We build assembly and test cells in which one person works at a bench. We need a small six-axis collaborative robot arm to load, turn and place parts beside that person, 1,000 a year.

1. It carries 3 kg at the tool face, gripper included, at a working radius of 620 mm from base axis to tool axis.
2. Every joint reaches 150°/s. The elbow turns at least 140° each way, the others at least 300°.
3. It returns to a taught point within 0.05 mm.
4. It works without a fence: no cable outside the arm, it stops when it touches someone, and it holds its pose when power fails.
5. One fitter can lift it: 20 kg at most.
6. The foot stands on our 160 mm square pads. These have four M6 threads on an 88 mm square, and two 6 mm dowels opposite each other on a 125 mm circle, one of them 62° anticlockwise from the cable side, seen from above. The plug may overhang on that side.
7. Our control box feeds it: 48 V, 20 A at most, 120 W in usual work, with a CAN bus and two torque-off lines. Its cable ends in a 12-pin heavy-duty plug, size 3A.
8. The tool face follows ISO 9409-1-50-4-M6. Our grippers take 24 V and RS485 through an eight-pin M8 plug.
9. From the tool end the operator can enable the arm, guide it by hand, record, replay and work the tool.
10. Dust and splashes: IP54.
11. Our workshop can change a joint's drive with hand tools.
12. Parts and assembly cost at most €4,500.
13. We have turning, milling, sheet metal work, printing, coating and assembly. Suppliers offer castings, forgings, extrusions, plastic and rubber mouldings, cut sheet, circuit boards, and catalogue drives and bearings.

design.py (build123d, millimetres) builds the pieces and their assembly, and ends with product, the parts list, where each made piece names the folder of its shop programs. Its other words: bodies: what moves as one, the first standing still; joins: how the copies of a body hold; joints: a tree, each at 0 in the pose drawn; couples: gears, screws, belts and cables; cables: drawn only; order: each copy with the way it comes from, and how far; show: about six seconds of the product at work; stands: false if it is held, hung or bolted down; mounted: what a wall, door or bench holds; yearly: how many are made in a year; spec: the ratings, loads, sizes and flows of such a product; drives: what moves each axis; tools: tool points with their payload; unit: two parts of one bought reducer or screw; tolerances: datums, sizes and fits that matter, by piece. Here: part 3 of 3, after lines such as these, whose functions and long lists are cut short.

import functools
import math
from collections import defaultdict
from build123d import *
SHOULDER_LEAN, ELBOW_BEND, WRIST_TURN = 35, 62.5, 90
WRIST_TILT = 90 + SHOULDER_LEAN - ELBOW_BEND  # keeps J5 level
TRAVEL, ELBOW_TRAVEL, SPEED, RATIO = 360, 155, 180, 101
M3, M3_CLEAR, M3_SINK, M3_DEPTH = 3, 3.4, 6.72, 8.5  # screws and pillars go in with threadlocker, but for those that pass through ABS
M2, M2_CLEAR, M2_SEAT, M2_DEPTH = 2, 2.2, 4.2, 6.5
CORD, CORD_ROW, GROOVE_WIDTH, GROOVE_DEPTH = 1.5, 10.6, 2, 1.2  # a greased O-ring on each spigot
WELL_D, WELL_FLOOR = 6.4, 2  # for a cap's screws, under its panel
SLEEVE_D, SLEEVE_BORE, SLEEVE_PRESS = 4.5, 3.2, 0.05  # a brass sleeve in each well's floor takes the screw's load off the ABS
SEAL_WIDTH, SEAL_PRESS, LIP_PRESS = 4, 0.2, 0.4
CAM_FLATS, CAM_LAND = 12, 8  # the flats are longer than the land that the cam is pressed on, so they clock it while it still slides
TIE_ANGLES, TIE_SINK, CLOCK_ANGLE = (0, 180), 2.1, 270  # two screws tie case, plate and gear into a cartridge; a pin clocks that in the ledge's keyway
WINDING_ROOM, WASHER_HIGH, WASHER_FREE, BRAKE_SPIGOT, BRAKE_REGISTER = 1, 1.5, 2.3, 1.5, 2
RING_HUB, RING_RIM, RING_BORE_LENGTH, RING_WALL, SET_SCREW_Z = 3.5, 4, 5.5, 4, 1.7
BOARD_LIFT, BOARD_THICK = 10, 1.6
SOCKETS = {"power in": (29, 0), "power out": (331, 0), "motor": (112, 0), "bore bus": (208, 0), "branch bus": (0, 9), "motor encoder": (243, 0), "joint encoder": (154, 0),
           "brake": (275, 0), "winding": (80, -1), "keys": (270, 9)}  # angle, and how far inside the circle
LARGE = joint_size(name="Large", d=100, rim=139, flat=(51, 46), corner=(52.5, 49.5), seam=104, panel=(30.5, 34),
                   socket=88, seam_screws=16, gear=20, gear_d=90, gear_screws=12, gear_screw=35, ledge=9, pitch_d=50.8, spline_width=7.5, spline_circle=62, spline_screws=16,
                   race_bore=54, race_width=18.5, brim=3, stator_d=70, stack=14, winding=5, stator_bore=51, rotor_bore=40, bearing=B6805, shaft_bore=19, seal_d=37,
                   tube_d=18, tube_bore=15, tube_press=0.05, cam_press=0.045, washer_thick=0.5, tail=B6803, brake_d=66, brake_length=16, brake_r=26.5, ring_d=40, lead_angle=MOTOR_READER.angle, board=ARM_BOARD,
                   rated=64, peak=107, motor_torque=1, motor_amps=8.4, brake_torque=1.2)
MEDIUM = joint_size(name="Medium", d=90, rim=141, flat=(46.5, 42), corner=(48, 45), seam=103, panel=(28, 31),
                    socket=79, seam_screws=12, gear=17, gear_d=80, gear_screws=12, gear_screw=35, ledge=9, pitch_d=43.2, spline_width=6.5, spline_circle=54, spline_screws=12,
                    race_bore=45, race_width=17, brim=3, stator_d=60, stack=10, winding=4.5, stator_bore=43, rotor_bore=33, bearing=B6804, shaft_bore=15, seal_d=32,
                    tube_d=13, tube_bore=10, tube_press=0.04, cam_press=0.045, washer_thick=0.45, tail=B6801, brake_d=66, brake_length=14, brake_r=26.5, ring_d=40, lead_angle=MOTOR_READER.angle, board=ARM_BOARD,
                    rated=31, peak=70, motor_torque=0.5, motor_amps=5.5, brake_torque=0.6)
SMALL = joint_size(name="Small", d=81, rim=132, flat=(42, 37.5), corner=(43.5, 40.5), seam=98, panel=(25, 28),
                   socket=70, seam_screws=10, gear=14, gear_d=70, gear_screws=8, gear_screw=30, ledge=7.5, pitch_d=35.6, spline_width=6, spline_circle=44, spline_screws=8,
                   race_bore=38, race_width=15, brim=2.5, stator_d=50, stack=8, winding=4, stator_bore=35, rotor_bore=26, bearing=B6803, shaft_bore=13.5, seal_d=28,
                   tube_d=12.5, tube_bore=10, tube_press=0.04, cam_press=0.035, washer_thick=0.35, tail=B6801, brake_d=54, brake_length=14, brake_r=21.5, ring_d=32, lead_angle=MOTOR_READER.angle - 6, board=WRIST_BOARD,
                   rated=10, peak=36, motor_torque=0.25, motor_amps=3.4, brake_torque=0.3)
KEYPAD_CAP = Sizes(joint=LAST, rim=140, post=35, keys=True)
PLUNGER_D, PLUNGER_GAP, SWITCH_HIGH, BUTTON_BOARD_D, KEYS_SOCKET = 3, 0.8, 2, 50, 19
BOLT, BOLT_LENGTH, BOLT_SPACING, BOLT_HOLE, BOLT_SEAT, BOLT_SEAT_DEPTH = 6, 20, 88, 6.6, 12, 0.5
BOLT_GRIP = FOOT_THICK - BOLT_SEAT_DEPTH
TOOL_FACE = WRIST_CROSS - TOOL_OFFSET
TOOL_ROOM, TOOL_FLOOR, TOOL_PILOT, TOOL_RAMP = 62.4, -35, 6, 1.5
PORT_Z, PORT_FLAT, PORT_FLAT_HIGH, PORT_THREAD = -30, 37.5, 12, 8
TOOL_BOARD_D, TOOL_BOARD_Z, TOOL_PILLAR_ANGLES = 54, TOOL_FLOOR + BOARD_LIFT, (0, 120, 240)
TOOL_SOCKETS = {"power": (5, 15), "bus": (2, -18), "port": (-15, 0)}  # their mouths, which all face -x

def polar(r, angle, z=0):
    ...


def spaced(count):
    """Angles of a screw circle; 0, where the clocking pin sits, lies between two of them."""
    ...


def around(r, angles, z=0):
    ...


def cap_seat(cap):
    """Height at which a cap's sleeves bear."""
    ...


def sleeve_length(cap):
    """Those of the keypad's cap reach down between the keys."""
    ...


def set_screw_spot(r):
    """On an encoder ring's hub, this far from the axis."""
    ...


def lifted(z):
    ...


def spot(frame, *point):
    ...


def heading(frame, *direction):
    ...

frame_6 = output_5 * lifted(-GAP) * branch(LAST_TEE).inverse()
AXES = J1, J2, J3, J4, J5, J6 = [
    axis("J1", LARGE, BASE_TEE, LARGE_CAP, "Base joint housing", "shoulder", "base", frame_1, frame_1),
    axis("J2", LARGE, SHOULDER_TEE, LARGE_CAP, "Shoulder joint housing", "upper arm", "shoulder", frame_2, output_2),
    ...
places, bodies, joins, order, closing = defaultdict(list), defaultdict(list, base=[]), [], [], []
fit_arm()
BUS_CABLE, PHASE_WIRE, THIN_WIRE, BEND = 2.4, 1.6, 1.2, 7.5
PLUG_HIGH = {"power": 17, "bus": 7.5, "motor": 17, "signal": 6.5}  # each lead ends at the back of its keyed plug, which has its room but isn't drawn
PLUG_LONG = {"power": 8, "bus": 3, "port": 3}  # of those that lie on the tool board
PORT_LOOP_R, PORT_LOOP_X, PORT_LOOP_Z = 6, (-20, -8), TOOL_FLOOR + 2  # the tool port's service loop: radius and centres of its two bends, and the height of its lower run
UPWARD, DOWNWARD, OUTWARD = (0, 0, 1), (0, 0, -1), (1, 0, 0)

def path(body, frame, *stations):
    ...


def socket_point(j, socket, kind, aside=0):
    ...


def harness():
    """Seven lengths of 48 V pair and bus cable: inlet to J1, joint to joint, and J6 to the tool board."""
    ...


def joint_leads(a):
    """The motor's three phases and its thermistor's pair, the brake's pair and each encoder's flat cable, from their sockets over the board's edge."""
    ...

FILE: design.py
def tool_leads():
    under = cap_seat(KEYPAD_CAP) - BOARD_THICK - PLUG_HIGH["signal"]
    keys = path(J6.fixed, frame_6, (socket_point(SMALL, "keys", "signal"), UPWARD), (polar(KEYS_SOCKET, SOCKETS["keys"][0], under), UPWARD))
    (near, far), r, low, high, back = PORT_LOOP_X, PORT_LOOP_R, PORT_LOOP_Z, TOOL_BOARD_Z - 1.5, (-1, 0, 0)
    port = path("tool", frame_6, ((6 - PORT_FLAT, 0, PORT_Z), OUTWARD), ((near, 0, low), OUTWARD), ((far, 0, low), OUTWARD), ((far + r, r, low), (0, 1, 0)), ((far, 2 * r, low), back),
                ((near, 2 * r, high), back), ((near - r, r, high), (0, -1, 0)), ((near, 0, high), OUTWARD), ((TOOL_SOCKETS["port"][0] - PLUG_LONG["port"], 0, high), OUTWARD))
    return [{"d": THIN_WIRE, "finish": "grey plastic", "through": through} for through in (keys, port)]


# ---- Pieces

WHITE, BLACK = "#d6d7db", "#1b1b1d"


def made(name, material, finish, **more):
    return {name: {"folder": name.lower().replace(" ", "_"), "material": material, "finish": finish, **more}}


def gasket_piece(name):
    return made(name, "foam", "black rubber")  # closed-cell EPDM with an adhesive back


def bought(name, article, material, finish, grams, **more):
    return {name: {"bought": article, "material": material, "finish": finish, "grams": grams, **more}}


def tapped(spots, depth, d=M3, pitch=0.5):
    """Threads that run depth along z from these places."""
    return [{"male": False, "d": d, "pitch": pitch, "from": spot(p, 0, 0, 0), "to": spot(p, 0, 0, depth)} for p in spots]

def joint_pieces(j, grams):
    n = j.name
    gear = f"strain wave reducer, hat unit {j.gear} with crossed roller bearing, {RATIO} to 1, {j.rated} N m"
    motor = f"frameless torque motor {j.stator_d} x {j.stack}, bore {j.rotor_bore}, 48 V, {j.motor_torque} N m, with a thermistor in its winding"
    brake = f"spring-applied hollow brake {j.brake_torque} N m, 48 V 6 W, bore {j.hub_bore} with two flats, {j.brake_d} x {j.brake_length}"
    motor_encoder = f"magnetic encoder ring and reader {j.ring_d}, bore {j.hub_bore}, absolute 17 bit"
    joint_encoder = f"magnetic encoder ring and reader {j.ring_d}, bore {j.tube_seat}, absolute 20 bit, with non-volatile turn count"
    motor_hub, joint_hub = (tapped([set_screw_spot(bore / 2)], RING_WALL, M2, 0.4) for bore in (j.hub_bore, j.tube_seat))
    return {
        **made(f"{n} output flange", "aluminium 6061-T6", "anodised aluminium"),
        **made(f"{n} output shaft", "stainless steel 304", "stainless steel"),
        **made(f"{n} cable liner", "acetal (POM)", "white plastic"),
        **made(f"{n} motor shaft", "steel C45", "blackened steel"),
        **made(f"{n} bearing plate", "aluminium 6061-T6", "anodised aluminium"),
        **made(f"{n} motor case", "aluminium 6061-T6", "anodised aluminium"),
        **made(f"{n} encoder carrier", "aluminium 6061-T6", "anodised aluminium"),
        **made(f"{n} encoder shield", "steel DC01", "zinc steel"),
        **made(f"{n} cap", "ABS", f"{BLACK} plastic"),
        **made(f"{n} cap panel", "ABS", f"{BLACK} plastic"),
        **gasket_piece(f"{n} gasket"),
        **made(f"{n} band", "silicone", f"{WHITE} plastic"),
        **bought(f"{n} output bearing outer ring", gear, "bearing steel", "ground steel", grams[0], threads=tapped(around(j.bolt_circle / 2, TIE_ANGLES, j.z_brim), -M2_DEPTH, M2, 0.4)),
        **bought(f"{n} output bearing inner ring", gear, "bearing steel", "ground steel", grams[1], threads=tapped(around(j.spline_circle / 2, spaced(j.spline_screws), j.z_race), 8)),
        **bought(f"{n} circular spline", gear, "ductile iron", "grey steel", grams[2]),
        **bought(f"{n} flexspline", gear, "alloy steel", "bright steel", grams[3]),
        **bought(f"{n} wave generator", gear, "bearing steel", "bright steel", grams[4]),
        **bought(f"{n} stator", motor, "laminated silicon steel", "steel", grams[5]),
        **bought(f"{n} windings", motor, "copper, potted", "copper", grams[6]),
        **bought(f"{n} rotor", motor, "steel ring with neodymium magnets", "nickel", grams[7]),
        **bought(f"{n} brake body", brake, "mild steel S235", "zinc steel", grams[8]),
        **bought(f"{n} brake disc", brake, "steel hub, disc with linings", "black linings", grams[9]),
        **bought(f"{n} motor encoder ring", motor_encoder, "stainless steel 430", "black magnetic rim on steel", grams[10], threads=motor_hub),
        **bought(f"{n} motor encoder reader", motor_encoder, "potted circuit", "green plastic", 2),
        **bought(f"{n} joint encoder ring", joint_encoder, "stainless steel 430", "black magnetic rim on steel", grams[10], threads=joint_hub),
        **bought(f"{n} joint encoder reader", joint_encoder, "potted circuit", "green plastic", 2),
        **bought(f"{n} wave washer", f"wave spring washer for bearing {j.bearing.number}, {j.bearing.d - 0.4} x {j.bearing.d - 4.6} x {j.washer_thick}, {WASHER_FREE} high, 40 to 50 N at {WASHER_HIGH}",
                 "spring steel", "bright steel", grams[11], flexible=True),
        **bought(f"{n} motor seal", f"rotary shaft seal {j.cam_hub} x {j.seal_d} x {SEAL_WIDTH}, nbr", "rubber NBR", "black rubber", 2),
        # a thin section that the seal's maker moulds to order
        **bought(f"{n} output seal", f"rotary shaft seal {j.hub_d} x {j.mouth_d} x {SEAL_WIDTH}, nbr", "rubber NBR", "black rubber", 7),
        **{f"{n} {kind} {ring} ring": {"bought": f"BEARING {bearing.number}"} for kind, bearing in (("bearing", j.bearing), ("tail bearing", j.tail)) for ring in ("inner", "outer")},
        f"{n} O-ring": {"bought": f"ORING {j.seal_bore - 2 * GROOVE_DEPTH:g}x{CORD}"},
    }


def pillar_piece(length):
    threads = [{"male": True, "d": M3, "pitch": 0.5, "from": [0, 0, 0], "to": [0, 0, -6]}, *tapped([lifted(length)], -7)]
    return bought(f"Pillar M3x{length}", f"brass hexagon pillar M3 x {length}, stud 6 long, tapped 7 deep", "brass", "brass", round(0.22 * length, 1), threads=threads)


def sleeve_piece(length):
    return bought(f"Sleeve {length:g}", f"brass spacer sleeve {SLEEVE_BORE} x {SLEEVE_D} x {length:g}", "brass", "brass", round(0.07 * length, 2))


INLET = "heavy-duty connector, size 3A bulkhead housing with locking lever and 12-pin insert, 48 V 20 A, IP65"
POSE = {J1: 0, J2: -SHOULDER_LEAN, J3: ELBOW_BEND, J4: -WRIST_TILT, J5: WRIST_TURN, J6: 0}


def main_joint(a):
    """J1 and J2 ride on their outputs; the others carry theirs."""
    parent, child = (a.turning, a.fixed) if a in (J1, J2) else (a.fixed, a.turning)
    travel = ELBOW_TRAVEL if a is J3 else TRAVEL
    return {"name": a.name, "type": "hinge", "on": parent, "moves": child, "at": spot(a.frame, 0, 0, a.size.z_race + a.size.race_width / 2), "axis": heading(a.frame, 0, 0, 1),
            "range": [-travel - POSE[a], travel - POSE[a]]}


product = {
    "name": "Six-axis collaborative robot arm, 3 kg",
    "yearly": 1000,
    "pieces": {
        **made("Base", "aluminium A356", f"{BLACK} paint"),
        **made("Floor plate", "aluminium 5052-H32", "aluminium"),
        **{name: entry for a in AXES for name, entry in made(a.housing, "aluminium A356", f"{WHITE} paint").items()},
        **made("Forearm elbow", "aluminium A356", f"{WHITE} paint"),
        **made("Elbow cover", "ABS", f"{WHITE} plastic"),
        **made("Elbow cover panel", "ABS", f"{WHITE} plastic", folder="medium_cap_panel"),
        **made("Upper arm tube", "aluminium 6061-T6", f"{WHITE} paint"),
        **made("Forearm tube", "aluminium 6061-T6", f"{WHITE} paint"),
        **made("Tool ring", "aluminium 6061-T6", "anodised aluminium"),
        **made("Tool flange", "aluminium 6061-T6", "anodised aluminium"),
        **gasket_piece("Keypad gasket"), **gasket_piece("Elbow cover gasket"), **gasket_piece("Floor gasket"),
        **made("Cable grommet", "silicone", "black rubber"), **made("Tool grommet", "silicone", "black rubber"),
        "Tool O-ring": {"bought": f"ORING {TOOL_ROOM - 2 * GROOVE_DEPTH:g}x{CORD}"},
        **made("Keypad cap", "ABS", f"{BLACK} plastic"),
        **made("Keypad panel", "ABS", f"{BLACK} plastic"),
        **made("Keypad", "silicone", "#303034 plastic"),
        **{name: entry for board in ("Arm drive", "Wrist drive", "Tool", "Button") for name, entry in made(f"{board} board", "FR4", "green").items()},
        **joint_pieces(LARGE, (260, 285, 90, 68, 100, 142, 68, 92, 270, 25, 23, 0.9)),
        **joint_pieces(MEDIUM, (208, 212, 58, 56, 68, 90, 48, 54, 240, 24, 23, 0.7)),
        **joint_pieces(SMALL, (160, 135, 38, 41, 44, 55, 28, 33, 160, 15, 17, 0.5)),
        **pillar_piece(10), **pillar_piece(20), **pillar_piece(30), **pillar_piece(35),
        **sleeve_piece(WELL_FLOOR), **sleeve_piece(sleeve_length(KEYPAD_CAP)),
        **{f"Screw {size}": {"bought": f"ISO4762 {size}"} for size in ("M2x6", "M2x12", "M3x20", "M3x30", "M3x35")},
        **{f"Button screw M3x{length}": {"bought": f"ISO7380 M3x{length}"} for length in (8, 10, 16)},
        "Set screw M2x4": {"bought": "ISO4026 M2x4"},
        "Countersunk screw M3x10": {"bought": "ISO10642 M3x10"},
        # ISO 4762 M6 x 20; the 11.5 mm that go into the bench are left off
        **bought("Mounting bolt", "socket cap screw M6, as far as the mounting face", "stainless steel 304", "stainless steel", 5,
                 threads=[{"male": True, "d": BOLT, "pitch": 1, "from": [0, 0, 0], "to": [0, 0, -BOLT_GRIP]}]),
        "Pin 3x8": {"bought": "ISO2338 3x8"},
        **bought("Base inlet", INLET, "zinc die casting", "#34373c paint", 60),
        **bought("Base inlet lever", INLET, "PA6-GF30", "#1690d2 plastic", 4),
        **bought("Tool port", "circular connector M8 A, 8 pins, panel, front mount, 30 V, 1.5 A", "brass, nickel plated", "nickel", 6,
                 threads=[{"male": True, "d": PORT_THREAD, "pitch": 1, "from": [0, 0, 0], "to": [0, 0, -6]}]),
    },
    "bodies": dict(bodies),
    "joins": joins,
    "joints": [*map(main_joint, AXES),
               *({"name": a.rotor, "type": "hinge", "on": a.fixed, "moves": a.rotor, "at": spot(a.frame, 0, 0, a.size.z_stack), "axis": heading(a.frame, 0, 0, 1)} for a in AXES)],
    # J3 reaches either end of its range only with the shoulder and the wrist turned clear; the controller keeps the links apart
    # The gears are the catalogue's 100 to 1; with the flexspline held and the circular spline turning, they give 101.
    "couples": [{"follows": a.rotor, "drive": a.name, "ratio": -RATIO if a in (J1, J2) else RATIO, "between": a.cam + (a.flexspline if a in (J1, J2) else a.spline), "unit": True} for a in AXES],
    # Rated lies within what each gear bears on average (64, 51 and 14 N m) and what its motor gives through it continuously, at 70 % (71, 35 and 18 N m).
    # Peak is the gear's repeated peak; it takes 1.5, 2 and 2 times the motor's rated current, for as long as the winding's thermistor allows.
    # Stretched level with 3 kg, J2 holds 58 N m.
    "drives": [{"joint": a.name, "by": [a.stator[0], a.magnets[0]], "rated": a.size.rated, "peak": a.size.peak, "speed": SPEED, "brake": True} for a in AXES],
    "tools": [{"on": "Tool flange-1", "at": spot(frame_6, 0, 0, TOOL_FACE), "payload_kg": 3}],
    # Supply: the control box gives 48 V, 20 A at the base inlet, and holds the arm's draw to 15 A by its path planning. Its braking resistor stays across the arm's side of the rail.
    # Stop button: it drops both torque-off lines and then opens the rail. Either line alone takes away every bridge's gate supply and every brake's current, with no software.
    # Earth: the inlet's housing is the cable's protective contact, and its screws bond it to the base.
    # 48 V: a red and a black PTFE wire, 1.5 mm2 as far as J3 and 0.75 mm2 beyond, looped through every drive board's two power sockets.
    #   The two can't be swapped: XT30 pins in and sleeves out as far as J3, one-row Micro-Fit in and two-row out in the wrist.
    #   Each board's fuse guards it and the next length: 15 A with the XT30 plugs of J1 to J3, 8 A with the wrist's Micro-Fit, 1.5 A on the tool board. Each has a suppressor diode.
    #   At rated torque and full speed a drive draws 6.5, 3.2 or 1.1 A of the rail, so that 4.3 A pass J4's socket.
    # 12 V, 0.3 A for the gate drivers and 3.3 V, 0.3 A for controller, encoders and bus: step-down converters on each drive board, with the brake behind a fuse of 1 A.
    # 24 V, 1 A for the tool: step-down converter on the tool board, to the tool port with its RS485, inputs and outputs.
    # Bus: CAN pair, ground and the two torque-off lines, which the stop button's two contacts feed from the rail, in one blue cable through every board's two bus sockets; the tool board ends it.
    # Each motor (8.4, 5.5 or 3.4 A; at peak 12.7, 10.9 or 6.9 A): its board's three-phase bridge, by three wires through the window in the motor case; its thermistor by one pair.
    # Each brake (48 V, 0.13 A): its board's low-side switch, in series with both torque-off switches, by one pair. Each encoder: its own SPI socket, by one flat cable.
    # Keys: a resistor ladder on the button board, to J6's drive board.
    "cables": [*harness(), *(lead for a in AXES for lead in joint_leads(a)), *tool_leads()],
    "order": order,
    "show": [{"move": {"J2": 45, "J3": 25, "J4": 70}, "seconds": 1.2},
             {"move": {"J2": 20, "J3": 10, "J4": 30, "J6": -180}, "seconds": 1},
             {"move": {"J1": 90, "J5": -45, "J6": 0}, "seconds": 1.2},
             {"move": {"J2": 55, "J3": 15, "J4": 70, "J5": 0, "J6": 180}, "seconds": 1.2},
             {"move": {"J1": 0, "J2": 0, "J3": 0, "J4": 0, "J6": 0}, "seconds": 1.6}],
    "stands": False,
    "mounted": ["Base-1", *(f"Mounting bolt-{k}" for k in range(1, 5))],
    # The cam's land is ground to h6 of its drawn size, so that it grips anywhere in the H7 of the cam's bore.
    "tolerances": {f"{j.name} motor shaft": {"features": [{"at": [(j.hub_bore + j.cam_press) / 2, 0, j.z_cam_land + CAM_LAND / 2], "size": "h6"}]} for j in (LARGE, MEDIUM, SMALL)},
    "spec": {"grams": 16500, "volts": 48, "watts": 120, "ip": 54, "mates": [["Tool flange-1", "PCD 50"]]},
}
